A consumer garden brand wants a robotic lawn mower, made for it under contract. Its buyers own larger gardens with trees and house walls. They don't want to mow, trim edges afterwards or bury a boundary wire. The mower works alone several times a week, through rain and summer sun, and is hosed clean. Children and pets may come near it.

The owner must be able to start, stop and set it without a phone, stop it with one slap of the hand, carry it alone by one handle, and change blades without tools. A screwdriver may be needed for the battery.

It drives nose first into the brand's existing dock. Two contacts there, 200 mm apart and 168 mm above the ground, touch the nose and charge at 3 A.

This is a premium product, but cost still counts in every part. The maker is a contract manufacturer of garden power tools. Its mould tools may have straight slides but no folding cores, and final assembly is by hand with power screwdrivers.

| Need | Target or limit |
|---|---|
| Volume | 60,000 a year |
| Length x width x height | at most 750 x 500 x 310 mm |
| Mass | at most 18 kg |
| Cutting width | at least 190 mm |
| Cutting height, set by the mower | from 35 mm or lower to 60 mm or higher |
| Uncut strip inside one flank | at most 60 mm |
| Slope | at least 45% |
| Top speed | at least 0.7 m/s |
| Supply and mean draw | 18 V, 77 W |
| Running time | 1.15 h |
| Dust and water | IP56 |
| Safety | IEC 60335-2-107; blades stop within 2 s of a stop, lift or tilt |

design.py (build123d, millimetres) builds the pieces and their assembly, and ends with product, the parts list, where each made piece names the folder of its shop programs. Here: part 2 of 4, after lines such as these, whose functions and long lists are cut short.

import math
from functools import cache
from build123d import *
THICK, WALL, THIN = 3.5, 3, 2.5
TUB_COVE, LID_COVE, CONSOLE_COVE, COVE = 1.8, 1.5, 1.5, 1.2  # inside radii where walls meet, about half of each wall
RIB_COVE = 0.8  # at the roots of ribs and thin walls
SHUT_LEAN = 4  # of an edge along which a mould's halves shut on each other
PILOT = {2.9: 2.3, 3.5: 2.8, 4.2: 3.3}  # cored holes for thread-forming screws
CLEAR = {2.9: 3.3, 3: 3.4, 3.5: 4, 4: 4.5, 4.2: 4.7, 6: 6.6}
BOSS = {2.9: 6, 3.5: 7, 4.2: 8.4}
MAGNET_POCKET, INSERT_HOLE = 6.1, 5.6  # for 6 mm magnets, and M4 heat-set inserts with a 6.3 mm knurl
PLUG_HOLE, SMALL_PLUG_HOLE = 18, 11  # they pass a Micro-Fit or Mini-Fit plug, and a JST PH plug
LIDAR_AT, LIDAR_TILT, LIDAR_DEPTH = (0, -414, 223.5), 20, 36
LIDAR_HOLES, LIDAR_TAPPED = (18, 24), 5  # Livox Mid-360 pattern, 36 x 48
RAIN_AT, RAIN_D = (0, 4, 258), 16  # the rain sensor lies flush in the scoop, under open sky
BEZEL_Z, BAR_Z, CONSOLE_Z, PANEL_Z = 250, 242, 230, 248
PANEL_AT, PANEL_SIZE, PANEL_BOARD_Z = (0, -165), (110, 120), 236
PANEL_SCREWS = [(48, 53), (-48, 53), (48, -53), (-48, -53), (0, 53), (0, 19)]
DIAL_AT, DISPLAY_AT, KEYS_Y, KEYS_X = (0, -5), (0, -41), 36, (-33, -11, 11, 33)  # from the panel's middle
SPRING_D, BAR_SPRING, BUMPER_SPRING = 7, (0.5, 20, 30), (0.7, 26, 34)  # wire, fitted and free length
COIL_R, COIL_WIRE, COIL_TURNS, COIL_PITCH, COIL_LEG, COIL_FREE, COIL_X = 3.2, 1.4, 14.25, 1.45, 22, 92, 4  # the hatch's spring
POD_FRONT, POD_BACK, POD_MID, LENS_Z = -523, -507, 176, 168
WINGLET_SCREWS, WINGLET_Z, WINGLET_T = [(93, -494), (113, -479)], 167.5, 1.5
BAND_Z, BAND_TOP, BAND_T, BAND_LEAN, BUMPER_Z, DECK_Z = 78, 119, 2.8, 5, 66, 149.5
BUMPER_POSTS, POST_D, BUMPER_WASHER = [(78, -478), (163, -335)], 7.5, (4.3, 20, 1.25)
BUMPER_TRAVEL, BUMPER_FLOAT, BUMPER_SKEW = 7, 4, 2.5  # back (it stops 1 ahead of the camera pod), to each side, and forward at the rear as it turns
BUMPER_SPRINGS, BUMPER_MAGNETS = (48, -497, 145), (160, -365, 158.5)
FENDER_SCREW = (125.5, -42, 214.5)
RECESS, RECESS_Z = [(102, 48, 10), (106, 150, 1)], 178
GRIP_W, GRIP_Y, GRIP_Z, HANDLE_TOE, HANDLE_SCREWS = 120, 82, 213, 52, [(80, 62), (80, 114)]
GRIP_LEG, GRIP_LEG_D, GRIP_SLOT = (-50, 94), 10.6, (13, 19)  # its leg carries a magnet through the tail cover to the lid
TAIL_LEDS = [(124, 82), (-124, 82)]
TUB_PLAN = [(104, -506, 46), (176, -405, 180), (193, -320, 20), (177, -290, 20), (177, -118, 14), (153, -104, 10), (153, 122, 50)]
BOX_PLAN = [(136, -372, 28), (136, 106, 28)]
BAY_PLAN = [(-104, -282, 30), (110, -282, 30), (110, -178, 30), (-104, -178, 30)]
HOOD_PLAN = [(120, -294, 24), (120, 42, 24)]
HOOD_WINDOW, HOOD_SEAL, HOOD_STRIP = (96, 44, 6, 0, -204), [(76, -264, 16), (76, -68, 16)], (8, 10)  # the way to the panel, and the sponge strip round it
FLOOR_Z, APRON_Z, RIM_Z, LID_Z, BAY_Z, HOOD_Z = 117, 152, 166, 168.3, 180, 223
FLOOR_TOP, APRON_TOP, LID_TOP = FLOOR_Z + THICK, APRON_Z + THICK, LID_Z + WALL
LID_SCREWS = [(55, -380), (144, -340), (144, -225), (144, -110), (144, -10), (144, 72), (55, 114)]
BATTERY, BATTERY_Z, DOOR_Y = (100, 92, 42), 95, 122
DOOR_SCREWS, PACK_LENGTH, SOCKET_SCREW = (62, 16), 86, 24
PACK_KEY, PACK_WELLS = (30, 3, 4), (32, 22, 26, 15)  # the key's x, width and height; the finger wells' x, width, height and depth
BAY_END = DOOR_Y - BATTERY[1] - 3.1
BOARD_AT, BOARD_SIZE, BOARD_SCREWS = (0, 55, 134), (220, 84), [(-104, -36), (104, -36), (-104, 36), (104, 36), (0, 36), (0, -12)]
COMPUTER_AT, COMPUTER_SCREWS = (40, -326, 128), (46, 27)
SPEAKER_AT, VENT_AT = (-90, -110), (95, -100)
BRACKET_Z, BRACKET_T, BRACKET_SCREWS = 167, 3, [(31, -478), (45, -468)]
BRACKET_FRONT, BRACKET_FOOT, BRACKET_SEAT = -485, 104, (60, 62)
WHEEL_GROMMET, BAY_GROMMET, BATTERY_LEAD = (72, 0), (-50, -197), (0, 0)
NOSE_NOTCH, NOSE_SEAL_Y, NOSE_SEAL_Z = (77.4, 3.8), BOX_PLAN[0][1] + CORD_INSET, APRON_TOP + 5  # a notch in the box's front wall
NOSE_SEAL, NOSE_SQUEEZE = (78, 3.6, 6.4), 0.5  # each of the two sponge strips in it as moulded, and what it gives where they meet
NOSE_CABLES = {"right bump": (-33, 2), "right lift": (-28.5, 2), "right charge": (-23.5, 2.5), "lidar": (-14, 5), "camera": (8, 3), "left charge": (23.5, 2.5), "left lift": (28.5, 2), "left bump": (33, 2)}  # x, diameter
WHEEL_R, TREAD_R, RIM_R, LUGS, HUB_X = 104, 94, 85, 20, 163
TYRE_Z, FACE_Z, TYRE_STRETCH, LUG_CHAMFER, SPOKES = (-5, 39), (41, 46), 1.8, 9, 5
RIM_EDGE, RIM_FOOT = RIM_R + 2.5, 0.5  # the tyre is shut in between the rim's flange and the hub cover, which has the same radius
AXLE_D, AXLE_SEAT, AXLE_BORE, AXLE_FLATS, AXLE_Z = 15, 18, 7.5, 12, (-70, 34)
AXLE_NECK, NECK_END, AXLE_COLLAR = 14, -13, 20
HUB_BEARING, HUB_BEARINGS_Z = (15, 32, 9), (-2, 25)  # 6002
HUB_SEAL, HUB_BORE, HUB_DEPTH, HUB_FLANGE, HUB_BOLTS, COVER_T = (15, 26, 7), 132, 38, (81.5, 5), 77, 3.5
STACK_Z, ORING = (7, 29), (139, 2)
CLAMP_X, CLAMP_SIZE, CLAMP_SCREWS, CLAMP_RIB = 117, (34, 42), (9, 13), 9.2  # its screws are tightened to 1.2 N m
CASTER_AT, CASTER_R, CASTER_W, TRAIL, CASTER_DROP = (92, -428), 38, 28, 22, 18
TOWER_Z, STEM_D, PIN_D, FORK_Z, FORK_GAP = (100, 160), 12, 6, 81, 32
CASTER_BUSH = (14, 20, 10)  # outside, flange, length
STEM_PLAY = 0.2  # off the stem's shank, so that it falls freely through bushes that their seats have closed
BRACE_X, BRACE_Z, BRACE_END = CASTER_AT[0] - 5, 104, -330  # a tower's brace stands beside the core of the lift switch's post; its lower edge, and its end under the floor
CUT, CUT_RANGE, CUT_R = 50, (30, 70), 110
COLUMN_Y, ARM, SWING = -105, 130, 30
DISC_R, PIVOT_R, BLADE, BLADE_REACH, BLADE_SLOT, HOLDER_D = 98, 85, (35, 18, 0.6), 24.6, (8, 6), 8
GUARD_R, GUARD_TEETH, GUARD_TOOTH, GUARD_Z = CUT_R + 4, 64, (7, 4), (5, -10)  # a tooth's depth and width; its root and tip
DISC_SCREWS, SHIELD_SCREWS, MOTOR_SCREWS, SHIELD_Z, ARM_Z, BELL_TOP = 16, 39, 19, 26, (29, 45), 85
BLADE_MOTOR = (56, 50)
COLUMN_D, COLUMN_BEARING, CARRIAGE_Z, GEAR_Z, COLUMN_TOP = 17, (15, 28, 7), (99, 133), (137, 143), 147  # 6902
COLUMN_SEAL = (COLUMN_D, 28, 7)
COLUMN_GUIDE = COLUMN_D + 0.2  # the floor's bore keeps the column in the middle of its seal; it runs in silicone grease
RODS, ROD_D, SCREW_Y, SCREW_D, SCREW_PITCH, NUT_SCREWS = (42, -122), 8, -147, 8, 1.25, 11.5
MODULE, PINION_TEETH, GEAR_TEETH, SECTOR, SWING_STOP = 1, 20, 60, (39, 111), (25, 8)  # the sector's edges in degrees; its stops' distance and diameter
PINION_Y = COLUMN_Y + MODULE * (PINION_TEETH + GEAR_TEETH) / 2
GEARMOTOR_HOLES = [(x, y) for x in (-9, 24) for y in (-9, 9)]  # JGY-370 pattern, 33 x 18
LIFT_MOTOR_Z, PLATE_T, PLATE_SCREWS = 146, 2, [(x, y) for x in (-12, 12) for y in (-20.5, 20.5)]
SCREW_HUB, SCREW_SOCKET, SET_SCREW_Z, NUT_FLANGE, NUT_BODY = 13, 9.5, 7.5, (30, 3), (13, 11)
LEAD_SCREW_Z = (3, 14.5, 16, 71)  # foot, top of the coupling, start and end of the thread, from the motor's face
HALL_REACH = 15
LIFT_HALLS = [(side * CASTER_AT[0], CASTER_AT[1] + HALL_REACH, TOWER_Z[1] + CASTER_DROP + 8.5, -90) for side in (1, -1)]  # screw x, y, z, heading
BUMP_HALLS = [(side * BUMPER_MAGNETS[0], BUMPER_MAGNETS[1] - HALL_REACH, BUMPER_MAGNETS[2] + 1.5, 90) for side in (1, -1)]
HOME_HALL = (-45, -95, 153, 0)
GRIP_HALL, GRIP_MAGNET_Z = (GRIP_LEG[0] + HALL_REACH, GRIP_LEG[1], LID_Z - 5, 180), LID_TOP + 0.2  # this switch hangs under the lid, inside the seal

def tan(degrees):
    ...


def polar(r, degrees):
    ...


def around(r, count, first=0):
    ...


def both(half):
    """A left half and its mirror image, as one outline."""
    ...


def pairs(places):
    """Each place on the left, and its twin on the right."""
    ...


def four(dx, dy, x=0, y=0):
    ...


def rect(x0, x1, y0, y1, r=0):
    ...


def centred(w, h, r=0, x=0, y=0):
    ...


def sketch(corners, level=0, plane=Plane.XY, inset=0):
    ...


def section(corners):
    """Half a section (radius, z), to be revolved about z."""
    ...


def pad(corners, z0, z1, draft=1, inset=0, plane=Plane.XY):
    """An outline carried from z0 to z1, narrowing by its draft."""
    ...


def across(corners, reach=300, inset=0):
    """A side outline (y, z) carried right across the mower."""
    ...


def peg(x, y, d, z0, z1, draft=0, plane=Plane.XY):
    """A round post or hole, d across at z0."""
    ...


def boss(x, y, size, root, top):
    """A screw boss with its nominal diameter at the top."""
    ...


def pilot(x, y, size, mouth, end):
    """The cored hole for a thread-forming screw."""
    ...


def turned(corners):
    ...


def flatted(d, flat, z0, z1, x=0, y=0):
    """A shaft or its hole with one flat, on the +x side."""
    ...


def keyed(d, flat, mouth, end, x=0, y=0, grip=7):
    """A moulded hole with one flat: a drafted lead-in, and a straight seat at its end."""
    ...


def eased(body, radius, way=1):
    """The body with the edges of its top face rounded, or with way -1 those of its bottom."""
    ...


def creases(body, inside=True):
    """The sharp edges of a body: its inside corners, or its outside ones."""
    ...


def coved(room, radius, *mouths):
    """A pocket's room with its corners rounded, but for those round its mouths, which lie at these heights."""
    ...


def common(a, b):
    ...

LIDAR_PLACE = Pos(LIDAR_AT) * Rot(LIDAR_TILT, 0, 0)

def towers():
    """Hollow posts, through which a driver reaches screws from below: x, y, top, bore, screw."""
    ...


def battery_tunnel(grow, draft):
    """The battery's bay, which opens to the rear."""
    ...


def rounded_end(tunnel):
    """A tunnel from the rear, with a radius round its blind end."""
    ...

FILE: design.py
def battery_bay():
    """The room for the pack. A rib along its floor lets the pack in one way up only."""
    (x, w, high), floor = PACK_KEY, BATTERY_Z - BATTERY[2] / 2 - 1
    room = rounded_end(battery_tunnel(0, 0.6)).cut(pad(rect(x - w / 2, x + w / 2, floor - 4, floor + high), -BAY_END + 1, -DOOR_Y + 4, 0.5, -0.6, Plane.XZ)).solids()[0]
    return room.fillet(RIB_COVE, [edge for edge in creases(room, False) if abs((edge @ 0.5).X - x) < w and edge.length > BATTERY[1] / 2])


def lead_room():
    """Ahead of the battery lie its socket and lead."""
    return rounded_end(pad(centred(29, BATTERY[2] - 0.4, 2, 0, BATTERY_Z), -DOOR_Y + BATTERY[1], 10, 0.6, plane=Plane.XZ))


def door_holes():
    """For the screws of the battery's door and socket."""
    return ([peg(x, z, PILOT[3.5] + 0.1, -DOOR_Y, -DOOR_Y + 16, 0.6, Plane.XZ) for x, z in four(*DOOR_SCREWS, 0, BATTERY_Z)]
            + [peg(x, BATTERY_Z, PILOT[2.9] + 0.1, -BAY_END, -BAY_END + 8, 0.6, Plane.XZ) for x in (SOCKET_SCREW, -SOCKET_SCREW)])


def nose_notch():
    """The nose's cables are laid into this notch with their plugs on."""
    return pad(centred(*NOSE_NOTCH, 0, 0, NOSE_SEAL_Y), APRON_TOP, RIM_Z + 1, -0.6)


def camera_notch():
    """The camera reaches back through the belt."""
    return pad(centred(33, 15, 0, 0, POD_BACK + 1), RIM_Z + 1, APRON_TOP + 0.5, SHUT_LEAN)


def clamp_screws():
    return [place for side in (1, -1) for place in four(*CLAMP_SCREWS, side * CLAMP_X, 0)]


def tower_brace(tub, x):
    """A web with rounded roots under the apron, which leads a blocked caster's thrust from its tower into the box's floor."""
    y, wall, root = CASTER_AT[1], BOX_PLAN[0][1] + 2, APRON_Z + 1
    side = across([(y, root), (y, BRACE_Z), (wall, BRACE_Z), (BRACE_END - 1, FLOOR_Z - 1.5), (BRACE_END, FLOOR_Z + 1), (wall, FLOOR_Z + 1), (wall, root)])
    braced = tub.fuse(common(side, pad(rect(x - THICK / 2, x + THICK / 2, y - 1, BRACE_END + 1), root, TOWER_Z[0], 0.6))).solids()[0]
    roots = [edge for edge in creases(braced).filter_by_position(Axis.Z, FLOOR_Z - 0.1, FLOOR_Z + 0.1) if abs((edge @ 0.5).X - x) < THICK]
    return braced.fillet(RIB_COVE, roots).cut(tub)

def make_tub():
    (w, length, h), (sx, sy, sz), back = BATTERY, BUMPER_SPRINGS, BOX_PLAN[1][1]
    bay_floor, bay = BATTERY_Z - h / 2 - 1 - THICK, eased(pad(BAY_PLAN, FLOOR_Z + 1, BAY_Z + THICK, 1, -THICK), TUB_COVE + THICK)
    inside = ([(BOARD_AT[0] + x, BOARD_AT[1] + y, BOARD_AT[2]) for x, y in BOARD_SCREWS] + [(x, y, COMPUTER_AT[2]) for x, y in four(*COMPUTER_SCREWS, *COMPUTER_AT[:2])]
              + [(x, SCREW_Y + y, LIFT_MOTOR_Z) for x, y in PLATE_SCREWS] + [HOME_HALL[:3]])
    on_apron = [(x, y, WINGLET_Z) for x, y in pairs(WINGLET_SCREWS)] + [(x, y, BRACKET_Z) for x, y in pairs(BRACKET_SCREWS)] + [place[:3] for place in BUMP_HALLS]
    (bush, _, bush_length), posts, handle_posts = CASTER_BUSH, pairs(BUMPER_POSTS), pairs(HANDLE_SCREWS[1:])
    spring_seat = [(x, sy + BUMPER_SPRING[1] + y) for x, y in both([(3.7, -0.1), (3.7, -3), (5.9, -3), (5.9, 2.8)])]
    with BuildPart() as tub:
        # The tray with its belt, and the sealed box that is sunk into it
        add(pad(both(TUB_PLAN), RIM_Z, APRON_Z, 2))
        add([pad([(side * x, y, r) for x, y, r in ((60, -504, 0), (68, -519, 3), (84, -517, 3), (94, -498, 0))], RIM_Z, RIM_Z - 4, 20) for side in (1, -1)])
        add(eased(pad(both(TUB_PLAN), RIM_Z + 1, APRON_TOP, 2, THICK), TUB_COVE, -1), mode=Mode.SUBTRACT)
        add([eased(pad(both(BOX_PLAN), APRON_Z + 1, FLOOR_Z, 1, -0.6), THICK, -1), pad(both(BOX_PLAN), APRON_Z + 1, RIM_Z)])
        add([pad(rect(-w / 2 - 4.9, w / 2 + 4.9, DOOR_Y - length - 7.1, back - 3, 3), FLOOR_Z + 1, bay_floor, 0.6), pad(rect(-17.9, 17.9, -13.9, DOOR_Y - length, 3), FLOOR_Z + 1, bay_floor, 0.6)])
        fillet(creases(tub.part).filter_by_position(Axis.Y, BOX_PLAN[0][1] - THICK, DOOR_Y), TUB_COVE)
        add([pad(rect(x - 3.1, x + 3.1, BAY_END - 9.8, BAY_END - 1), FLOOR_Z + 1, BATTERY_Z - 3.2, 0.6) for x in (SOCKET_SCREW, -SOCKET_SCREW)])
        add(pad(rect(-DOOR_SCREWS[0] - 7, DOOR_SCREWS[0] + 7, back - 5, back - 1), FLOOR_TOP - 1, bay_floor, 0.6))
        add([common(battery_tunnel(WALL, -0.6), pad(rect(-80, 80, back - 2, 140), 40, 140, 0))]
            + [peg(x, z, BOSS[3.5] + 0.4, -back + 2, -DOOR_Y, 0.6, Plane.XZ) for x, z in four(*DOOR_SCREWS, 0, BATTERY_Z)])
        fillet(creases(tub.part).filter_by_position(Axis.Y, back - 1, back + 1).filter_by_position(Axis.Z, FLOOR_Z, APRON_Z - 1).sort_by(SortBy.LENGTH)[-1], TUB_COVE)
        add(coved(pad(both(BOX_PLAN), RIM_Z + 1, FLOOR_TOP, 1, 2.7).cut(bay), TUB_COVE, RIM_Z + 1), mode=Mode.SUBTRACT)
        add(bay)
        add([eased(pad(BAY_PLAN, FLOOR_Z, BAY_Z), TUB_COVE), battery_bay(), lead_room(), camera_notch()], mode=Mode.SUBTRACT)
        # Ribs, posts and seats
        add([pad(centred(267, 2, 0, 0, y), FLOOR_TOP - 1, FLOOR_TOP + 6) for y in (-28, 36)] + [pad(centred(2, 64, 0, x, 4), FLOOR_TOP - 1, FLOOR_TOP + 5) for x in (94, -94)]
            + [pad(centred(40, 2.4, 0, x, y), FLOOR_TOP - 1, FLOOR_TOP + 10) for x, y in four(CLAMP_X - 2.5, CLAMP_SCREWS[1])])
        add(pad(centred(3, 14, 0, 0, LIDAR_AT[1] + 12), APRON_TOP - 1, 195).cut(LIDAR_PLACE * pad(centred(80, 80), -LIDAR_DEPTH - BRACKET_T - 0.2, 0, 0)))  # backs the lidar's bracket
        add([boss(x, y, 3.5, APRON_TOP - 1, LID_Z) for x, y in pairs(LID_SCREWS)] + [boss(x, y, 2.9, APRON_TOP - 1, z) for x, y, z in on_apron]
            + [boss(x, y, 2.9, FLOOR_TOP - 1, z) for x, y, z in inside] + [peg(x, y, bore + 5, APRON_TOP - 1, z, 0.8) for x, y, z, bore, _ in towers()]
            + [peg(x, y, INSERT_HOLE + 6.2, FLOOR_TOP - 1, FLOOR_Z + 16, 1) for x, y in clamp_screws()] + [peg(x, y, 13.4, FLOOR_TOP - 1, CUT_RANGE[0] + CARRIAGE_Z[0], 1) for x, y in pairs([RODS])]
            + [peg(0, COLUMN_Y, COLUMN_SEAL[1] + 5.4, FLOOR_TOP - 1, FLOOR_TOP + 7, 1), peg(*SPEAKER_AT, 41, FLOOR_TOP - 1, FLOOR_TOP + 4, 1)])
        add([boss(x, y, 4.2, APRON_TOP - 1, LID_Z) for x, y in handle_posts] + [peg(x, y, 8.6, APRON_TOP - 1, z, 2) for x, y, z, _ in LIFT_HALLS]
            + [pad(centred(7, 4.6, 0, side * (NOSE_NOTCH[0] / 2 + 0.3), NOSE_SEAL_Y + dy), root - 1, RIM_Z - 3, 0.6) for side in (1, -1) for dy, root in ((-2, APRON_TOP), (2.2, FLOOR_TOP))])
        braces = [tower_brace(tub.part, x) for x in (BRACE_X, -BRACE_X)]
        for x, y in pairs([CASTER_AT]):
            gussets = [Pos(x, y) * Rot(0, 0, a) * common(pad(centred(56, 2.8), APRON_Z + 1, TOWER_Z[0] + 6, 0.5), peg(0, 0, 52, APRON_Z + 1, TOWER_Z[0] + 6, 19)) for a in (45, -45)]
            add([peg(x, y, bush + 7, APRON_Z + 1, TOWER_Z[0], 0.6), peg(x, y, bush + 7, APRON_Z + 1, TOWER_Z[1], 1), *gussets])
            roots = [edge for edge in creases(tub.part).filter_by_position(Axis.Z, APRON_Z - 0.1, APRON_TOP + 0.1) if math.dist(tuple(edge @ 0.5)[:2], (x, y)) < (27 if (edge @ 0.5).Z < APRON_Z + 1 else bush)]
            fillet(roots, COVE)
        add(braces)
        add([peg(x, y, BUMPER_WASHER[1], APRON_Z + 1, DECK_Z + 0.3, 1).cut(peg(x, y, BUMPER_WASHER[1] - 5, APRON_Z + 1, DECK_Z, -1)) for x, y in posts]
            + [peg(x, y, POST_D + 0.07, APRON_Z + 1, DECK_Z - THIN - 0.1, 0.6) for x, y in posts] + [peg(x, y, 7.4, APRON_TOP - 1, APRON_TOP + 6, 1) for x, y in posts]
            + [Pos(x, 0) * pad(spring_seat, APRON_Z + 1, sz - 3, 0.6) for x in (sx, -sx)])
        # Holes
        add([pilot(x, y, 3.5, LID_Z, APRON_TOP - 0.5) for x, y in pairs(LID_SCREWS)] + [pilot(x, y, 2.9, z, APRON_TOP - 2 + 1.5 * (z > 162)) for x, y, z in on_apron]
            + [pilot(x, y, 2.9, z, max(z - 9, FLOOR_TOP - 1)) for x, y, z in inside] + [pilot(x, y, 3.5, DECK_Z - 4, APRON_TOP + 4) for x, y in posts]
            + [hole for x, y, z, _ in LIFT_HALLS for hole in (pilot(x, y, 2.9, z, z - 9), peg(x, y, 4.2, APRON_Z, z - 12, 1))] + [peg(x, y, CLEAR[4.2] + 0.3, APRON_Z, LID_Z, 0.6) for x, y in handle_posts]
            + [solid for x, y, z, bore, size in towers() for solid in (peg(x, y, bore + 0.4, APRON_Z, z - THIN, 0.6), peg(x, y, CLEAR[size], z - THIN, z))]
            + [peg(x, y, d, FLOOR_Z, FLOOR_Z + depth) for x, y in clamp_screws() for d, depth in ((INSERT_HOLE, 9), (4.3, 13.5))]
            + [peg(x, y, ROD_D - 0.08, CUT_RANGE[0] + CARRIAGE_Z[0], FLOOR_TOP - 1) for x, y in pairs([RODS])], mode=Mode.SUBTRACT)
        add([solid for x, y in pairs([CASTER_AT]) for solid in (peg(x, y, bush - 0.08, TOWER_Z[0], TOWER_Z[0] + bush_length), peg(x, y, bush - 0.08, TOWER_Z[1] - bush_length, TOWER_Z[1]),
                                                             peg(x, y, bush - 0.4, TOWER_Z[0] + bush_length, TOWER_Z[1] - bush_length, 0.6))]
            + [peg(0, COLUMN_Y, COLUMN_SEAL[1] - 0.1, FLOOR_TOP, FLOOR_TOP + 7), peg(0, COLUMN_Y, COLUMN_GUIDE, FLOOR_Z, FLOOR_TOP), peg(0, COLUMN_Y, COLUMN_GUIDE + 1, FLOOR_Z, FLOOR_Z + 0.5, 45),
               peg(*SPEAKER_AT, 36.3, FLOOR_TOP + 4, FLOOR_TOP, 1)]
            + [peg(SPEAKER_AT[0] + x, SPEAKER_AT[1] + y, 4.4, FLOOR_Z, FLOOR_TOP) for x, y in [(0, 0), *around(7, 6), *around(13.5, 12, 15)]] + [peg(*VENT_AT, 8, FLOOR_Z, FLOOR_TOP)]
            + [peg(x, y, PLUG_HOLE, FLOOR_Z, FLOOR_TOP) for x, y in pairs([WHEEL_GROMMET])] + [peg(*BAY_GROMMET, PLUG_HOLE, BAY_Z, BAY_Z + THICK), peg(*BATTERY_LEAD, PLUG_HOLE, FLOOR_TOP, FLOOR_Z - 2, 1)]
            + [pad(centred(14 + 2 * BUMPER_FLOAT, 14 + BUMPER_TRAVEL, 5, x, y + (BUMPER_TRAVEL - BUMPER_SKEW) / 2), APRON_Z, APRON_TOP, 0) for x, y, _ in pairs([BUMPER_MAGNETS])]
            + [nose_notch(), *door_holes()], mode=Mode.SUBTRACT)
    return tub.part


def make_lid():
    ridge, (hall_x, hall_y, hall_z, _) = LID_Z - 4.8, GRIP_HALL
    front, rear, seat = pairs(HANDLE_SCREWS[:1]), pairs(HANDLE_SCREWS[1:]), RECESS_Z - THIN
    steps = lambda depth: [pad(centred(26, 16, 6, x - math.copysign(6.5, x), y), LID_Z, z - 15 - depth, 2, depth) for x, y, z in pairs([FENDER_SCREW])]
    with BuildPart() as lid:
        add(pad(both([(149.5, -385.5, 24), (149.5, 119.5, 48)]), LID_Z, LID_TOP))
        add([eased(pad(both(HOOD_PLAN), LID_Z + 1, HOOD_Z, 2), LID_COVE + WALL), *steps(0)])
        fillet(creases(lid.part), LID_COVE)
        add(pad(both(BOX_PLAN), LID_Z + 1, ridge, 1, -2.4))
        add([pad(both(BOX_PLAN), ridge, LID_Z, 1, -0.5).cut(pad(both(BOX_PLAN), LID_Z + 1, ridge - 1, 1, 3.25)), pad(both(BOX_PLAN), ridge, LID_Z, 1, 5.2)], mode=Mode.SUBTRACT)
        fillet(creases(lid.part), RIB_COVE)  # the ridges beside the cord
        add([eased(pad(both(HOOD_PLAN), LID_Z, HOOD_Z - WALL, 2, WALL), LID_COVE), *(eased(step, LID_COVE) for step in steps(WALL))], mode=Mode.SUBTRACT)
        add([peg(x, y, 13.6, HOOD_Z - 1, CUT_RANGE[1] + CARRIAGE_Z[1], 1) for x, y in pairs([RODS])] + [boss(x, y, 4.2, LID_Z + 1, seat) for x, y in front + rear] + [boss(x, y, 4.2, LID_Z + 1, APRON_TOP + 0.2) for x, y in front]
            + [pad(rect(x - 1.2, x + 1.2, HOOD_PLAN[1][1] - 2.5, BOX_PLAN[1][1] - 4.5), LID_Z + 1, LID_Z - 8) for x, _ in front]
            + [pad(centred(2.4, 14, 0, x, -45), HOOD_Z - 1, CONSOLE_Z) for x in (75, -75)] + [boss(x, y, 3.5, z - 16, z) for x, y, z in pairs([FENDER_SCREW])])
        add([peg(x, y, CLEAR[3.5], LID_Z, LID_TOP) for x, y in pairs(LID_SCREWS)] + [pilot(x, y, 4.2, seat, APRON_TOP + 2.5) for x, y in front] + [peg(x, y, CLEAR[4.2], LID_Z, seat) for x, y in rear]
            + [pilot(x, y, 3.5, z, z - 15) for x, y, z in pairs([FENDER_SCREW])]
            + [peg(x, y, ROD_D + 0.1, CUT_RANGE[1] + CARRIAGE_Z[1], HOOD_Z - THIN) for x, y in pairs([RODS])]
            + [pad(centred(*HOOD_WINDOW), HOOD_Z - WALL, HOOD_Z, 0)] + [peg(x, y, 8, LID_Z, LID_TOP) for x, y in TAIL_LEDS], mode=Mode.SUBTRACT)
        # The grip bar's switch hangs on a boss, and a forked rib keeps its tip under the magnet
        add([boss(hall_x, hall_y, 2.9, LID_Z + 1, hall_z), pad(centred(2.4, 14.6, 0, *GRIP_LEG), LID_Z + 1, hall_z - 2)])
        add([pilot(hall_x, hall_y, 2.9, hall_z, hall_z + 6.5), pad(centred(6, 9.4, 0, *GRIP_LEG), hall_z, hall_z - 3, -3)], mode=Mode.SUBTRACT)
    return lid.part


def make_cable_seal():
    """One of two like strips of EPDM sponge, which close on the cables from below and above. The lid squeezes them and its cord together."""
    length, t, high = NOSE_SEAL
    with BuildPart() as seal:
        add(pad(centred(length, t), 0, -high, 1))
        add([peg(x, 0, 0.75 * d, -t, t, plane=Plane.XZ) for x, d in NOSE_CABLES.values()], mode=Mode.SUBTRACT)
    return seal.part


def make_battery_door():
    w, _, h = BATTERY
    with BuildPart() as door:
        add(pad(centred(2 * DOOR_SCREWS[0] + 12, h + 12.4, 6), 0, THICK, 2))
        add([peg(x, y, CLEAR[3.5] + 0.3, 0, THICK, 2) for x, y in four(*DOOR_SCREWS)], mode=Mode.SUBTRACT)
        add(pad(centred(w + 9.2, h + 8.6, 6), 0, GASKET_GROOVE, 3).cut(pad(centred(w + 1.8, h + 1.2, 2.4), 0, GASKET_GROOVE, -3)), mode=Mode.SUBTRACT)
    return door.part


GASKET_OUTSIDE, GASKET_INSIDE, GASKET_T, GASKET_GROOVE = centred(BATTERY[0] + 8.6, BATTERY[2] + 8, 5.8), centred(BATTERY[0] + 2.4, BATTERY[2] + 1.8, 2.7), 2.5, 1.6


def make_door_gasket():
    with BuildPart() as gasket:
        extrude(sketch(GASKET_OUTSIDE), GASKET_T, dir=(0, 0, 1))
        extrude(sketch(GASKET_INSIDE), GASKET_T, dir=(0, 0, 1), mode=Mode.SUBTRACT)
    return gasket.part


def bracket_knee():
    """Where the lidar's seat, carried on downhill, meets the top of the bracket's foot: y, and the way from there to the seat's middle."""
    seat = (LIDAR_PLACE * Pos(0, 0, -LIDAR_DEPTH)).position
    run = (seat.Z - BRACKET_Z - BRACKET_T) / math.sin(math.radians(LIDAR_TILT))
    return seat.Y - run * math.cos(math.radians(LIDAR_TILT)), run


def make_lidar_bracket():
    (knee, run), top = bracket_knee(), BRACKET_Z + BRACKET_T
    tip, under = Vector(knee, top) + Vector(polar(run + BRACKET_SEAT[1] / 2, LIDAR_TILT)), Vector(polar(BRACKET_T, LIDAR_TILT - 90))
    side = [(BRACKET_FRONT, top), (knee, top, BRACKET_T), (tip.X, tip.Y), ((tip + under).X, (tip + under).Y), (knee + BRACKET_T * tan(LIDAR_TILT / 2), BRACKET_Z, 2 * BRACKET_T), (BRACKET_FRONT, BRACKET_Z)]
    with BuildPart() as bracket:
        add(across(side, BRACKET_SEAT[0] / 2))
        add(pad(rect(-BRACKET_FOOT / 2, BRACKET_FOOT / 2, BRACKET_FRONT, knee - BRACKET_T, 2), BRACKET_Z, top, 0))
        add([peg(x, y, CLEAR[3], BRACKET_Z, top) for x, y in pairs(BRACKET_SCREWS)] + [LIDAR_PLACE * peg(x, y, CLEAR[3], -LIDAR_DEPTH, -LIDAR_DEPTH - BRACKET_T) for x, y in four(*LIDAR_HOLES)], mode=Mode.SUBTRACT)
    return bracket.part


def circuit_board(size, holes):
    with BuildPart() as board:
        extrude(sketch(centred(*size, 3)), 1.6, dir=(0, 0, 1))
        with Locations(*holes):
            Hole(1.6)
    return board.part


def make_main_board():
    return circuit_board(BOARD_SIZE, BOARD_SCREWS)


def make_panel_board():
    with BuildPart() as board:
        add(circuit_board(PANEL_SIZE, PANEL_SCREWS))
        add([pad(centred(2.8, 1.5, 0.7, DIAL_AT[0], DIAL_AT[1] + y), 0, 1.6, 0) for y in (5.6, -5.6)], mode=Mode.SUBTRACT)  # for the encoder's lugs
    return board.part


# ======== Drive wheels

COVER_SCREWS, RIM_SCREWS = around(HUB_BOLTS, 6, 30), around(HUB_BOLTS, 3)
SEAT_Z = (HUB_BEARINGS_Z[0] + HUB_BEARING[2], HUB_BEARINGS_Z[1])
FLATS_Z = (CLAMP_X - HUB_X - CLAMP_SIZE[0] / 2 - 0.1, CLAMP_X - HUB_X + CLAMP_SIZE[0] / 2 + 0.1)
AXLE_DRILLED, WINDOW_W, WINDOW_Z, KEY_FLAT = 15, 6, (8, 23.6), 8
AXLE_JOURNAL, STATOR_SEAT = AXLE_D - 0.02, AXLE_SEAT + 0.03  # the bearings' standing rings slide on; the stator is pressed up to the collar
SHOULDERS_Z, STATOR_Z, LEAD_OUT = (SEAT_Z[0] + 0.1, SEAT_Z[1] - 0.1), (SEAT_Z[0] + 1, SEAT_Z[1] - 1), 21  # the hub has 0.2 of end play
MAGNET_SEAT, BEARING_SEAT, SEAL_SEAT, SPIGOT = HUB_BORE + 0.06, HUB_BEARING[1] - 0.02, HUB_SEAL[1], HUB_BORE


def make_axle():
    neck, r, seat, collar, (z0, z1), (near, far) = AXLE_NECK / 2, AXLE_JOURNAL / 2, STATOR_SEAT / 2, AXLE_COLLAR / 2, AXLE_Z, SHOULDERS_Z
    with BuildPart() as axle:  # bearing and seal pass clear over the neck and its flats
        revolve(section([(AXLE_BORE / 2, z0), (neck - 0.5, z0), (neck, z0 + 0.5), (neck, NECK_END), (r, NECK_END + 2), (r, near), (seat - 0.3, near), (seat, near + 0.3), (seat, STATOR_Z[1]), (collar, STATOR_Z[1]),
                         (collar, far), (r, far), (r, z1 - 0.5), (r - 0.5, z1), (0, z1), (0, AXLE_DRILLED + AXLE_BORE / 2 / tan(59)), (AXLE_BORE / 2, AXLE_DRILLED)]), Axis.Z)
        add([pad(rect(-10, 10, side * AXLE_FLATS / 2, side * 12), *FLATS_Z, 0) for side in (1, -1)] + [pad(rect(-10, 10, -KEY_FLAT, -12), *SEAT_Z, 0)], mode=Mode.SUBTRACT)
        add(pad(rect(-WINDOW_W / 2, WINDOW_W / 2, *WINDOW_Z, 2.5), 0, -12, 0, plane=Plane.XZ), mode=Mode.SUBTRACT)  # the cable's way out to the stator
    return axle.part


def make_hub():
    bore, seat, (flange, t), top = MAGNET_SEAT / 2, BEARING_SEAT / 2, HUB_FLANGE, HUB_DEPTH
    z0, z1 = HUB_BEARINGS_Z[1], HUB_BEARINGS_Z[1] + HUB_BEARING[2]
    with BuildPart() as hub:
        revolve(section([(bore + 0.5, 0), (flange, 0), (flange - 0.2, t), (70.2, t, 1), (69.2, top, 3), (0, top), (0, top - 3), (13, top - 3), (13.1, z1), (seat, z1), (seat, z0 + 0.5), (seat + 0.5, z0),
                         (19.5, z0), (20, top - 3, 1.5), (64.3, top - 3, 1.5), (64.5, STACK_Z[1]), (bore, STACK_Z[1]), (bore, 0.5)]), Axis.Z)
        add([peg(x, y, 3, 0, t) for x, y in COVER_SCREWS] + [peg(x, y, CLEAR[4.2] + 0.4, 0, t, 2) for x, y in RIM_SCREWS], mode=Mode.SUBTRACT)
    return hub.part


def make_hub_cover():
    spigot, seat, lip, t, flange = SPIGOT / 2, BEARING_SEAT / 2, SEAL_SEAT / 2, COVER_T, RIM_EDGE
    z0, z1, groove = HUB_BEARINGS_Z[0], SEAT_Z[0], (ORING[0] + ORING[1]) / 2
    with BuildPart() as cover:
        revolve(section([(lip, z0), (lip, z0 - 7), (17.5, z0 - 7), (18.5, -t, 1.5), (flange - 0.2, -t), (flange, 0), (groove + 1.4, 0), (groove + 1.3, -1.5), (groove - 1.3, -1.5), (groove - 1.4, 0), (spigot, 0),
                         (spigot, 2), (spigot - 0.5, 2.5), (63, 2.5), (62.8, 0, 0.8), (20, 0, 1.5), (19.5, z1), (seat + 0.5, z1), (seat, z1 - 0.5), (seat, z0)]), Axis.Z)
        add([peg(x, y, CLEAR[3] + 0.2, 0, -t, 2) for x, y in COVER_SCREWS] + [peg(x, y, CLEAR[4.2] + 0.3, 0, -t, 2) for x, y in RIM_SCREWS], mode=Mode.SUBTRACT)
    return cover.part


def face_z(r):
    """The height of the wheel's conical face."""
    return FACE_Z[1] - 1 - (FACE_Z[1] - 1 - FACE_Z[0]) * max(r - 19, 0) / (RIM_R - 19)


def tyre_keys(grow):
    return [Rot(0, 0, a) * pad(rect(RIM_R - 2 - 2 * bool(grow), RIM_R + 2 + grow, -1.5 - grow, 1.5 + grow), TYRE_Z[1] + 0.5, RIM_FOOT - 3 * bool(grow), 0.6 * (not grow)) for a in range(0, 360, 72)]


def make_wheel_rim():
    low, high, edge = RIM_FOOT, TYRE_Z[1], RIM_EDGE
    sunk = turned([(10, face_z(19) - 0.7 + 0.8), (95, face_z(95) - 0.7), (95, 60), (10, 60)])
    spokes, between = [360 * k / SPOKES for k in range(SPOKES)], 180 / SPOKES
    marks = [[polar(82, a - 19), polar(61, a), polar(82, a + 19), polar(82.5, a + 6), polar(82.5, a - 6)] for a in spokes]
    marks += [[polar(r, a + between + 6 * k + da) for r, da in ((26, -1.6), (78 - 3 * abs(k), -1.6), (78 - 3 * abs(k), 1.6), (26, 1.6))] for a in spokes for k in range(-3, 4)]
    with BuildPart() as rim:
        revolve(section([(0, FACE_Z[1]), (17.5, FACE_Z[1]), (19, face_z(19)), (edge - 0.2, face_z(edge)), (edge, high), (RIM_R + 0.2, high), (RIM_R - 0.3, low), (RIM_R - 2.3, low),
                         (RIM_R - 2.8, face_z(RIM_R - 2.8) - THIN, COVE), (19, face_z(19) - THIN), (0, face_z(19) - THIN + 0.5)]), Axis.Z)
        add(common(Compound([pad(mark, 35, 55, 0) for mark in marks]), sunk), mode=Mode.SUBTRACT)
        add(tyre_keys(0) + [boss(x, y, 4.2, face_z(HUB_BOLTS) - 1.5, HUB_FLANGE[1]) for x, y in RIM_SCREWS]
            + [Rot(0, 0, a) * pad(rect(HUB_BOLTS + 3, RIM_R - 1.5, -1.1, 1.1), face_z(RIM_R) - 1.5, HUB_FLANGE[1] + 1, 0.5) for a in (0, 120, 240)])
        add([pilot(x, y, 4.2, HUB_FLANGE[1], face_z(HUB_BOLTS) - THIN - 1) for x, y in RIM_SCREWS], mode=Mode.SUBTRACT)
    return rim.part


def make_tyre():
    (z0, z1), step = TYRE_Z, 360 / LUGS
    middle, drum = (z0 + z1) / 2, turned([(0, z0), (WHEEL_R, z0), (WHEEL_R, z1 - LUG_CHAMFER), (TREAD_R - 1.5, z1), (0, z1)])  # the lugs slope back from the shell's skirt
    paddle = lambda w: [(TREAD_R - 2, -w), (WHEEL_R + 1, -w + 2.6), (WHEEL_R + 1, w - 2.6), (TREAD_R - 2, w)]
    lug = common(pad(paddle(4.6), z0, z1, 0), drum).fuse(common(pad(paddle(7), middle - 7, middle + 7, 0), drum))
    with BuildPart() as tyre:
        revolve(section([(RIM_R - TYRE_STRETCH - 0.3, 0), (RIM_EDGE + 0.2, 0), (RIM_EDGE + 0.4, z0), (TREAD_R - 1, z0), (TREAD_R, middle), (TREAD_R - 1, z1), (RIM_R - TYRE_STRETCH + 0.2, z1)]), Axis.Z)
        add([Rot(0, 0, 90 + k * step) * lug for k in range(LUGS)])
        add(tyre_keys(0.05), mode=Mode.SUBTRACT)
    return tyre.part


def make_axle_clamp():  # one of two like halves, which squeeze the axle's flats
    (length, w), top = CLAMP_SIZE, FLOOR_Z - WHEEL_R
    with BuildPart() as clamp:
        add(pad(centred(length, w, 4), top, top - 3.5, 2))
        add([pad(centred(length - 0.3, 2 * CLAMP_RIB), top - 3, AXLE_FLATS / 2, 2)] + [pad(centred(length - 0.3, 3.8, 0, 0, y), top - 3, 0.5, 2) for y in (CLAMP_RIB, -CLAMP_RIB)]
            + [peg(x, y, 10.4, top - 3, 0.5, 2) for x, y in four(*CLAMP_SCREWS)])
        add([peg(x, y, CLEAR[4] + 0.8, 0.5, top, 2) for x, y in four(*CLAMP_SCREWS)], mode=Mode.SUBTRACT)
    return clamp.part


# ======== Casters

STEM_FOOT, STEM_COLLAR, STEM_GROOVE = FORK_Z + 1, TOWER_Z[0] - 4, TOWER_Z[1] + 1 + CASTER_DROP
STEM_TOP, PIN_HALF = STEM_GROOVE + 3.5, FORK_GAP / 2 + 4
STEM_CLIP, PIN_CLIP, PIN_GROOVE = (10, 1.25), (5, 0.75), -PIN_HALF - 0.85  # diameter and width of the grooves for DIN 6799


def make_caster_fork():
    leg = [(-13, FORK_Z + 1), (TRAIL + 11, FORK_Z + 1), (TRAIL + 9, CASTER_R - 9, 8), (TRAIL - 5, CASTER_R - 9, 6)]
    blade = lambda s: pad([(s * (FORK_GAP / 2 - 0.4), FORK_Z + 1), (s * (PIN_HALF + 0.2), FORK_Z + 1), (s * (PIN_HALF - 0.3), CASTER_R - 10), (s * (FORK_GAP / 2 + 0.1), CASTER_R - 10)], 30, -50, 0, plane=Plane.XZ)
    with BuildPart() as fork:
        add(pad(rect(-PIN_HALF - 0.3, PIN_HALF + 0.3, -14, TRAIL + 11.5, 0.5), FORK_Z, FORK_Z + 3.5))
        add([common(across(leg), blade(s)) for s in (1, -1)] + [peg(0, 0, STEM_D + 7.4, FORK_Z + 1, STEM_COLLAR, 1)])
        add([common(across([(0, FORK_Z + 1), (TRAIL + 8, FORK_Z + 1), (TRAIL + 8, FORK_Z + 4), (0, STEM_COLLAR - 1)]), pad(centred(2.6, 80), FORK_Z, STEM_COLLAR))])
        add([peg(0, 0, STEM_D - 0.1, STEM_COLLAR, FORK_Z), peg(TRAIL, CASTER_R, PIN_D + 0.1, -30, 30, plane=Plane.YZ)], mode=Mode.SUBTRACT)
    return fork.part


def stem_profile():
    r, shank = STEM_D / 2 - 0.03, (STEM_D - STEM_PLAY) / 2
    return [(0, STEM_FOOT), (r - 0.4, STEM_FOOT), (r, STEM_FOOT + 0.6), (r, STEM_COLLAR), (r + 2.5, STEM_COLLAR), (r + 2.5, TOWER_Z[0] - 1), (shank, TOWER_Z[0] - 1), (shank, STEM_TOP - 0.5), (shank - 0.4, STEM_TOP), (0, STEM_TOP)]


def make_caster_stem():
    with BuildPart() as stem:
        revolve(section(stem_profile()), Axis.Z)
        revolve(section(rect(STEM_CLIP[0] / 2, STEM_D, STEM_GROOVE, STEM_GROOVE + STEM_CLIP[1])), Axis.Z, mode=Mode.SUBTRACT)
    return stem.part


def pin_profile():
    r, tip = PIN_D / 2 - 0.02, PIN_GROOVE - 2
    return [(0, tip), (r - 0.4, tip), (r, tip + 0.5), (r, PIN_HALF), (5, PIN_HALF), (5, PIN_HALF + 1.6), (4.6, PIN_HALF + 2), (0, PIN_HALF + 2)]


def make_caster_pin():
    with BuildPart() as pin:
        revolve(section(pin_profile()), Axis.Z)
        revolve(section(rect(PIN_CLIP[0] / 2, PIN_D, PIN_GROOVE, PIN_GROOVE + PIN_CLIP[1])), Axis.Z, mode=Mode.SUBTRACT)
    return pin.part

def make_caster_wheel():
    w, hub, r = CASTER_W / 2, FORK_GAP / 2 - 0.4, CASTER_R
    half = [(PIN_D / 2 + 0.1, hub), (5.8, hub), (6.2, 1.4, 1), (r - 3.8, 1.4, 1), (r - 3.6, w), (r - 1.4, w, 0.8), (r - 0.1, 5)]
    with BuildPart() as wheel:
        revolve(section([*half, (r, 0), *((x, -z, *rest) for x, z, *rest in reversed(half))]), Axis.Z)
        add([Rot(0, 0, a) * pad(rect(5, r - 2.8, -1, 1), 0, side * (w - 3)) for a in range(0, 360, 60) for side in (1, -1)])
    return wheel.part


# ======== Cutter

DISC_Y, HOME_MAGNET = COLUMN_Y - ARM, (HOME_HALL[0] + HALL_REACH, HOME_HALL[1])
SHIELD_HOLES, MOTOR_HOLES, HUB_HOLES, BLADE_ANGLES = around(SHIELD_SCREWS, 4, 45), around(MOTOR_SCREWS, 4), around(DISC_SCREWS, 3), (0, 120, 240)
BLADE_HOLE, BEVEL = HOLDER_D + 0.3, 20
DISC_SEAT, SHAFT_END, BELL_GROMMET = 10.5, 12, (-16, 0)
# Each blade swings on a hardened pin. The pin goes up through the inner end of a keyhole in the disc and slides outward, where its neck is held and the disc's spin keeps it.
# A leaf drops over its top and bars the way back; a thumb through the disc's window lifts the leaf to change the blade.
HOLDER_HEAD, HOLDER_NECK, LEDGE_Z, HOLDER_TOP, KEYHOLE = (14, 2.4), 6.5, (5.2, 8), 12.5, 7
LATCH_T, LATCH_SET, LATCH_PIP, THUMB_WINDOW = 0.8, 0.4, (28, 3), (54, 22)  # the leaf's thickness and preload; radius and diameter of its pip, and of the window
LATCH_PLAN, DISC_TOP = [(10.5, -6, 2), (PIVOT_R + 8, -7, 5), (PIVOT_R + 8, 7, 5), (10.5, 6, 2)], DISC_SEAT - LATCH_T
DISC_SOLE = [(34, DISC_TOP - WALL), (70, 1)]  # the conical part of its underside
LATCH_HOLES = [(DISC_SCREWS, CLEAR[3.5]), (LATCH_PIP[0], LATCH_PIP[1] + 0.1), (PIVOT_R, HOLDER_D + 0.4)]


def make_blade():
    (length, w, t), hole = BLADE, BLADE_HOLE
    with BuildPart() as blade:
        extrude(sketch(rect(BLADE_REACH - length, BLADE_REACH, -w / 2, w / 2, 0.5)), t, dir=(0, 0, 1))
        Hole(hole / 2)
        extrude(sketch(rect(-1, BLADE_SLOT[0], -BLADE_SLOT[1] / 2, BLADE_SLOT[1] / 2, BLADE_SLOT[1] / 2 - 0.05)), t, dir=(0, 0, 1), mode=Mode.SUBTRACT)
        add([across([(s * w / 2, 0), (s * (w / 2 - 1 / tan(BEVEL)), 1), (s * w / 2, 1)], 40) for s in (1, -1)], mode=Mode.SUBTRACT)  # both edges are ground
    return blade.part


def holder_profile():
    """The pin before its neck is rolled."""
    r, head, under = HOLDER_D / 2, HOLDER_HEAD[0] / 2, -0.05
    return [(0, under - HOLDER_HEAD[1]), (head - 1.2, under - HOLDER_HEAD[1]), (head, under - 1), (head, under), (r, under), (r, HOLDER_TOP - 0.8), (r - 0.8, HOLDER_TOP), (0, HOLDER_TOP)]


def make_blade_holder():
    with BuildPart() as holder:
        revolve(section(holder_profile()), Axis.Z)
        revolve(section(rect(HOLDER_NECK / 2, HOLDER_D, LEDGE_Z[0] - 0.2, LEDGE_Z[1])), Axis.Z, mode=Mode.SUBTRACT)
    return holder.part


def make_blade_latch():
    with BuildPart() as latch:
        extrude(sketch(LATCH_PLAN), LATCH_T, dir=(0, 0, 1))
        for r, d in LATCH_HOLES:
            with Locations((r, 0)):
                Hole(d / 2)
    return latch.part


def make_disc():
    rim, wide, under = DISC_TOP + LATCH_SET, HOLDER_D + 0.2, DISC_TOP - WALL
    slot = lambda w: centred(KEYHOLE + w, w, w / 2 - 0.05, PIVOT_R - KEYHOLE / 2)
    keyhole = [pad(slot(wide), LEDGE_Z[0], 0, -0.6), pad(slot(wide), LEDGE_Z[1], rim + 1, -0.6), pad(slot(HOLDER_NECK + 0.2), *LEDGE_Z, 0), peg(PIVOT_R - KEYHOLE, 0, wide + 0.4, 0, rim + 1, -0.6)]
    each = lambda *shapes: [Rot(0, 0, a) * shape for a in BLADE_ANGLES for shape in shapes]
    with BuildPart() as disc:
        revolve(section([(7.6, DISC_TOP), (7.6, under), *DISC_SOLE, (DISC_R, 1), (DISC_R - 0.2, 6), (DISC_R - 2.2, 6), (DISC_R - 2.4, 1 + WALL), (70.3, 1 + WALL), (34.3, DISC_TOP)]), Axis.Z)
        add(each(pad(slot(wide + 6), 2, rim, 2), peg(LATCH_PIP[0], 0, LATCH_PIP[1], DISC_TOP, DISC_TOP + 1.6, 2)))
        add(each(*keyhole, peg(THUMB_WINDOW[0], 0, THUMB_WINDOW[1], 0, rim), peg(DISC_SCREWS, 0, CLEAR[3.5], under, DISC_TOP)), mode=Mode.SUBTRACT)
    return disc.part


def make_disc_hub():
    with BuildPart() as hub:
        revolve(section([(0, 8), (7.2, 8), (7.5, DISC_SEAT), (22, DISC_SEAT), (21.8, 14), (7.6, 14, 1), (7.2, 23), (0, 23)]), Axis.Z)
        add([peg(x, y, 8.4, 13, 19, 3) for x, y in HUB_HOLES])
        add([keyed(8.03, 3.02, 23, SHAFT_END, grip=3), peg(0, 0, CLEAR[4] + 0.2, 8, SHAFT_END, 2)] + [pilot(x, y, 3.5, DISC_SEAT, 19) for x, y in HUB_HOLES], mode=Mode.SUBTRACT)
    return hub.part


def make_shield():
    """A dish over the disc. Its comb reaches below the blades all round: grass passes the 8 mm gaps, a finger doesn't."""
    r, top, (deep, wide), (root, tip) = GUARD_R, SHIELD_Z + WALL, GUARD_TOOTH, GUARD_Z
    tooth = common(pad(rect(r + 0.1, r + deep - 0.1, -wide / 2, wide / 2), root, tip, 2), pad([(r, root), (r, tip), (r + deep - 3.5, tip), (r + deep, tip + 7), (r + deep, root)], -wide, wide, 0, plane=Plane.XZ))
    with BuildPart() as shield:
        revolve(section([(9 + WALL * tan(3), top), (9, SHIELD_Z), (48, SHIELD_Z), (r - 0.4, 14, 3), (r, root), (r + deep, root), (r + deep - 0.1, root + WALL), (r + 2.4, root + WALL, 1), (r + 2.1, 16.3, 5), (48.3, top)]), Axis.Z)
        add([Rot(0, 0, 360 * (k + 0.5) / GUARD_TEETH) * tooth for k in range(GUARD_TEETH)])
        add(pad(rect(r + 3, r + deep + 0.1, -13, 13), root, root + WALL, 0.5))  # a straight land, where the gate is trimmed
        add([peg(x, y, CLEAR[3.5], SHIELD_Z, top, -3) for x, y in SHIELD_HOLES] + [peg(x, y, CLEAR[4], SHIELD_Z, top, -3) for x, y in MOTOR_HOLES], mode=Mode.SUBTRACT)
    return shield.part


def make_cutter_arm():
    """A bell over the blade motor, on an arm that swings with the column. Its origin is the spindle."""
    (z0, z1), r = ARM_Z, BLADE_MOTOR[0] / 2 + 3
    beam = [(20, 0), (20, ARM + 20, 19), (-20, ARM + 20, 19), (-20, 0)]
    seat = common(peg(0, ARM, COLUMN_D, COLUMN_FOOT, z1, -1), pad(rect(-COLUMN_D, COLUMN_FLATS[0][0] + 0.01, ARM - COLUMN_D, ARM + COLUMN_D), COLUMN_FOOT, z1, -1))  # its floor locates and squares the column
    with BuildPart() as arm:
        add(pad(beam, z0, z1, 2))
        add(pad(beam, z0, z1 - WALL, 2, WALL), mode=Mode.SUBTRACT)
        add([peg(0, 0, 2 * (r + WALL), z0, BELL_TOP, 1.5), common(peg(0, 0, 2 * (r + WALL) + 0.2, z0, z1 - 1, -2), pad(beam, z0, z1, 2, 1)), peg(0, ARM, COLUMN_D + 7, z1 - 1, z0, 2)] + [peg(x, y, BOSS[3.5] + 0.6, z0, z1, 1) for x, y in SHIELD_HOLES]
            + [Rot(0, 0, 45 + 90 * k) * pad(rect(r + 1, SHIELD_SCREWS, -1.3, 1.3), z0, z1 - 1) for k in range(4)]
            + [pad(centred(37, 2.8, 0, 0, y), z1 - 1, z0 + 1, 2) for y in range(ARM, 40, -25)] + [pad(rect(-1.4, 1.4, r + 1, ARM + 18), z1 - 1, z0 + 2, 2)])
        add([peg(0, 0, 2 * r, z0, BELL_TOP - WALL, 1.5), peg(*BELL_GROMMET, PLUG_HOLE, BELL_TOP, BELL_TOP - WALL, -2), seat, peg(0, ARM, CLEAR[6], COLUMN_FOOT, z0, -2)]
            + [pilot(x, y, 3.5, z0, z1 - 2) for x, y in SHIELD_HOLES], mode=Mode.SUBTRACT)
    return arm.part


COLUMN_FOOT, CLIP_Z, COLUMN_TAPPED = ARM_Z[0] + WALL, GEAR_Z[1] + 0.25, 14
COLUMN_SHANK, COLUMN_JOURNAL, CLIP_GROOVE = COLUMN_D - 0.02, COLUMN_BEARING[0] - 0.02, (12, 1.35)  # the bearings slide on; the groove is for DIN 6799
COLUMN_SEAT = COLUMN_BEARING[1] - 0.04
COLUMN_FLATS = [(7, COLUMN_FOOT, ARM_Z[1] + 0.5), (6.5, CARRIAGE_Z[1], COLUMN_TOP)]  # height over the axis, from, to; the lower ends clear of the arm, which seats on the foot alone


def make_column():
    big, small, shoulder = COLUMN_SHANK / 2, COLUMN_JOURNAL / 2, CARRIAGE_Z[0]
    root, wide = CLIP_GROOVE[0] / 2, CLIP_GROOVE[1]
    with BuildPart() as column:
        revolve(section([(3, COLUMN_FOOT), (big - 0.5, COLUMN_FOOT), (big, COLUMN_FOOT + 0.5), (big, shoulder - 0.3), (big - 0.3, shoulder), (small, shoulder), (small, CLIP_Z), (root, CLIP_Z), (root, CLIP_Z + wide), (small, CLIP_Z + wide),
                         (small, COLUMN_TOP - 0.5), (small - 0.5, COLUMN_TOP), (0, COLUMN_TOP), (0, COLUMN_FOOT + COLUMN_TAPPED + 4 + 2.5 / tan(59)), (2.5, COLUMN_FOOT + COLUMN_TAPPED + 4),
                         (2.5, COLUMN_FOOT + COLUMN_TAPPED), (3, COLUMN_FOOT + COLUMN_TAPPED)]), Axis.Z)
        add([pad(rect(flat, 10, -10, 10), z0, z1, 0) for flat, z0, z1 in COLUMN_FLATS], mode=Mode.SUBTRACT)
    return column.part


def make_carriage():
    (z0, z1), (rx, ry), (_, d, w) = CARRIAGE_Z, RODS, COLUMN_BEARING
    under = z1 - WALL
    plan = [(22, SCREW_Y - 13, 8), (rx + 11, ry - 8, 8), (rx + 11, ry + 8, 8), (33, PINION_Y + 20, 6), (-20, PINION_Y + 20, 6), (-rx - 11, ry + 8, 8), (-rx - 11, ry - 8, 8), (-22, SCREW_Y - 13, 8)]
    rib = lambda x, y: Pos(0, COLUMN_Y) * Rot(0, 0, math.degrees(math.atan2(y - COLUMN_Y, x))) * pad(rect(0, math.hypot(x, y - COLUMN_Y), -1.2, 1.2), under + 1, under - 10)
    clear = math.degrees(math.asin(SWING_STOP[1] / 2 / SWING_STOP[0]))
    stops = [(x, COLUMN_Y + y) for x, y in (polar(SWING_STOP[0], SECTOR[0] - clear), polar(SWING_STOP[0], SECTOR[1] + SWING + clear))]
    with BuildPart() as carriage:
        add(pad(plan, z1, under, 2))
        add([peg(0, COLUMN_Y, d + 5.8, under + 1, z0, 0.6)] + [peg(x, y, ROD_D + 6.4, under + 1, z0, 0.6) for x, y in pairs([RODS])] + [rib(rx, ry), rib(-rx, ry), rib(0, SCREW_Y + 9)])
        fillet(creases(carriage.part).filter_by_position(Axis.Z, under - 0.1, under + 0.1), COVE)
        add([boss(x, SCREW_Y, 2.9, under + 1, under - 6) for x in (NUT_SCREWS, -NUT_SCREWS)] + [peg(*HOME_MAGNET, 10, under + 1, under - 2, 1)] + [peg(x, y, SWING_STOP[1], z1 - 1, GEAR_Z[1], 0.6) for x, y in stops])
        add([peg(0, COLUMN_Y, COLUMN_SEAT, z0, z0 + w), peg(0, COLUMN_Y, COLUMN_SEAT, z1 - w, z1), peg(0, COLUMN_Y, d - 1.6, z0 + w, z1 - w, 0.6), peg(0, SCREW_Y, SCREW_HUB + 2, under, z1), peg(0, PINION_Y, 12, under, z1), peg(*HOME_MAGNET, MAGNET_POCKET, under - 2, under + 1)]
            + [peg(x, y, 3, GEAR_Z[1], z1 - 1, 0.6) for x, y in stops]
            + [peg(x, y, ROD_D + 0.2, z0, z1) for x, y in pairs([RODS])] + [pilot(x, SCREW_Y, 2.9, z1, under - 6) for x in (NUT_SCREWS, -NUT_SCREWS)]
            + [peg(x, PINION_Y + y, CLEAR[3], under, z1) for x, y in GEARMOTOR_HOLES], mode=Mode.SUBTRACT)
    return carriage.part


def teeth(count, first):
    """An involute gear's outline at 20 degrees, with a tooth at the angle first and 0.15 of backlash in the pair."""
    pitch = MODULE * count / 2
    base, tip, root = pitch * math.cos(math.radians(20)), pitch + MODULE, pitch - 1.25 * MODULE
    involute = lambda r: math.degrees(math.tan(math.acos(base / r)) - math.acos(base / r)) if r > base else 0
    half = lambda r: 90 / count - math.degrees(0.0375 / pitch) + involute(pitch) - involute(r)
    edges = []
    for k in range(count):
        at = lambda r, side, turn=0: polar(r, first + 360 * (k + turn) / count + side * half(r))
        edges += [Edge.make_three_point_arc(at(root, -1), at(pitch, -1), at(tip, -1)), Edge.make_line(at(tip, -1), at(tip, 1)),
                  Edge.make_three_point_arc(at(tip, 1), at(pitch, 1), at(root, 1)), Edge.make_line(at(root, 1), at(root, -1, 1))]
    return Pos(0, 0, GEAR_Z[0]) * Face(Wire(edges))


def make_sector_gear():
    (z0, z1), (first, last) = GEAR_Z, SECTOR
    with BuildPart() as gear:
        extrude(teeth(GEAR_TEETH, 90), z1 - z0, dir=(0, 0, 1))
        add(pad([(-12, -12, 9), (12, -12, 9), polar(22, first), polar(60, first), polar(60, last), polar(22, last), (-12, 9)], z0, z1, 0), mode=Mode.INTERSECT)
        add(peg(0, 0, COLUMN_BEARING[0] + 4.2, z0, CARRIAGE_Z[1]))
        add(flatted(COLUMN_BEARING[0] + 0.08, COLUMN_FLATS[1][0] + 0.05, CARRIAGE_Z[1], z1), mode=Mode.SUBTRACT)
    return gear.part


def make_pinion():
    z0, z1 = GEAR_Z
    with BuildPart() as pinion:
        extrude(teeth(PINION_TEETH, 270 + 180 / PINION_TEETH), z1 - z0, dir=(0, 0, 1))
        add(peg(0, 0, 10.6, z0, CARRIAGE_Z[1] - 2))
        add(flatted(6.08, 2.54, CARRIAGE_Z[1] - 2, z1), mode=Mode.SUBTRACT)
    return pinion.part


PLATE_PLAN, PLATE_HOLE = rect(-17, 30, -25.5, 24.5, 3), 9


def make_motor_plate():
    with BuildPart() as plate:
        extrude(sketch(PLATE_PLAN), PLATE_T, dir=(0, 0, 1))
        with Locations(*GEARMOTOR_HOLES, *PLATE_SCREWS):
            Hole(CLEAR[3] / 2)
        Hole(PLATE_HOLE / 2)
    return plate.part


def screw_profile():
    """The lead screw before its thread is rolled."""
    (foot, top, _, end), blank, hub = LEAD_SCREW_Z, (SCREW_D - 0.65 * SCREW_PITCH) / 2, SCREW_HUB / 2
    return [(0, foot + SCREW_SOCKET), (3.04, foot + SCREW_SOCKET), (3.04, foot), (hub - 0.3, foot), (hub, foot + 0.3), (hub, top - 0.5), (hub - 0.5, top), (blank, top), (blank, end), (0, end)]


def make_lead_screw():
    with BuildPart() as screw:
        revolve(section(screw_profile()), Axis.Z)
        add(peg(0, 0, SCREW_D, *LEAD_SCREW_Z[2:]))
        add(peg(0, SET_SCREW_Z, 3, 0, 7, plane=Plane.YZ), mode=Mode.SUBTRACT)
    return screw.part


def make_lead_nut():
    (flange, t), (body, high) = NUT_FLANGE, NUT_BODY
    with BuildPart() as nut:
        revolve(section([(SCREW_D / 2, 0), (flange / 2, 0), (flange / 2, t), (body / 2, t), (body / 2, high - 0.5), (body / 2 - 0.5, high), (SCREW_D / 2, high)]), Axis.Z)
        with Locations((NUT_SCREWS, 0), (-NUT_SCREWS, 0)):
            Hole(CLEAR[2.9] / 2)
    return nut.part


# ======== Springs

def compression_spring(wire, fitted, _):
    with BuildPart() as spring:
        revolve(section(rect(SPRING_D / 2 - wire, SPRING_D / 2, 0, fitted)), Axis.Z)
    return spring.part


def make_coil_spring():
    return compression_spring(*BUMPER_SPRING)


def make_bar_spring():
    return compression_spring(*BAR_SPRING)


def make_hatch_spring():
    """A torsion spring about x: one leg hangs down in front, the other lies to the rear."""
    r, length = COIL_WIRE / 2, COIL_TURNS * COIL_PITCH
    with BuildPart() as spring:
        add(peg(0, 0, 2 * (COIL_R + r) + 0.02, -r - 0.02, length + r + 0.02, plane=Plane.YZ))
        add(peg(0, 0, 2 * (COIL_R - r) - 0.02, -1, length + 1, plane=Plane.YZ), mode=Mode.SUBTRACT)
        add([peg(0, -COIL_R, COIL_WIRE, 0, -COIL_LEG), peg(length, COIL_R, COIL_WIRE, 0, -COIL_LEG, plane=Plane.XZ)])
    return spring.part


# ======== Bought parts

def solid_of(*shapes, less=()):
    with BuildPart() as part:
        add(list(shapes))
        if less:
            add(list(less), mode=Mode.SUBTRACT)
    return part.part


def tapping_screw(d, length):
    r, head, high = d / 2, 0.95 * d, 0.83 * d
    cross = [pad(centred(*size), high, 0.35 * high, 0) for size in ((d, 0.22 * d), (0.22 * d, d))]
    return solid_of(turned([(0, -length), (0.1 * d, -length), (r, -length + 0.8 * d), (r, 0), (head, 0), (head, 0.58 * high), (0.65 * head, high), (0, high)]), less=cross)


def cap_screw(d, length):
    head, key = {2.5: (4.5, 2), 3: (5.5, 2.5), 4: (7, 3), 6: (10, 5)}[d]
    return solid_of(turned([(0, -length), (0.39 * d, -length), (d / 2, -length + 0.12 * d), (d / 2, 0), (head / 2, 0), (head / 2, 0.9 * d), (0.45 * head, d), (0, d)]), less=[pad(around(key / math.sqrt(3), 6), d, 0.45 * d, 0)])


def set_screw(d, length):
    return solid_of(turned([(0, -length), (0.39 * d, -length), (d / 2, -length + 0.12 * d), (d / 2, 0), (0, 0)]), less=[pad(around(d / 2 / math.sqrt(3), 6), 0, -1.2, 0)])


def ring(bore, outside, high, z=0, edge=0):
    return solid_of(turned(rect(bore / 2, outside / 2, z, z + high, edge)))


def bearing(bore, outside, width):
    """Inner and outer ring."""
    race = bore + 0.32 * (outside - bore)
    return ring(bore, race, width, edge=0.3), ring(race + 0.5, outside, width, edge=0.3)


def pin(d, length):
    return solid_of(turned([(0, 0), (d / 2 - 0.3, 0), (d / 2, 0.3), (d / 2, length - 0.3), (d / 2 - 0.3, length), (0, length)]))


def e_clip(groove, outside, t):
    return solid_of(ring(groove, outside, t), less=[pad(rect(0, outside, -0.42 * groove, 0.42 * groove), 0, t, 0)])


def lip_seal(bore, seat, width):
    outside = seat + 0.25  # its rubber coat is oversize
    return solid_of(turned([(bore / 2 - 0.3, 1), (bore / 2 + 1, 0), (outside / 2, 0), (outside / 2, width), (outside / 2 - 1.2, width), (outside / 2 - 1.2, 2), (bore / 2 + 1.6, 2), (bore / 2 + 1.4, 4.5), (bore / 2 - 0.3, 4)]))


def grommet(t, hole=PLUG_HOLE, bores=((0, 4.1),)):
    """It is slit to its bores, and goes onto a lead that has its plug on; the hole squeezes the slit shut."""
    r, waist = hole / 2, hole / 2 * 1.09
    return solid_of(turned([(0, -2), (r - 0.4, -2), (waist + 0.5, -0.5), (waist + 0.5, 0), (waist, 0), (waist, t), (r + 2, t), (r + 2, t + 1.5), (0, t + 1.5)]), less=[peg(x, 0, d, -2, t + 1.5) for x, d in bores])


def o_ring(bore, cord):
    return solid_of(Solid.make_torus((bore + cord) / 2, cord / 2))


def rain_sensor():
    """Two electrodes stand in a dish."""
    dish = solid_of(peg(0, 0, SMALL_PLUG_HOLE - 0.1, 0, -6), peg(0, 0, RAIN_D, 0, 2), less=[peg(0, 0, RAIN_D - 3, 2, 0.6, 30)])
    return solid_of(dish, *(peg(x, 0, 2.5, 0, 2) for x in (2.5, -2.5)))


def axle_bung():
    return solid_of(turned([(2.05, -2), (5.5, -2), (5.5, 0), (4.2, 0), (4.2, 9), (3.4, 10), (2.05, 10)]))
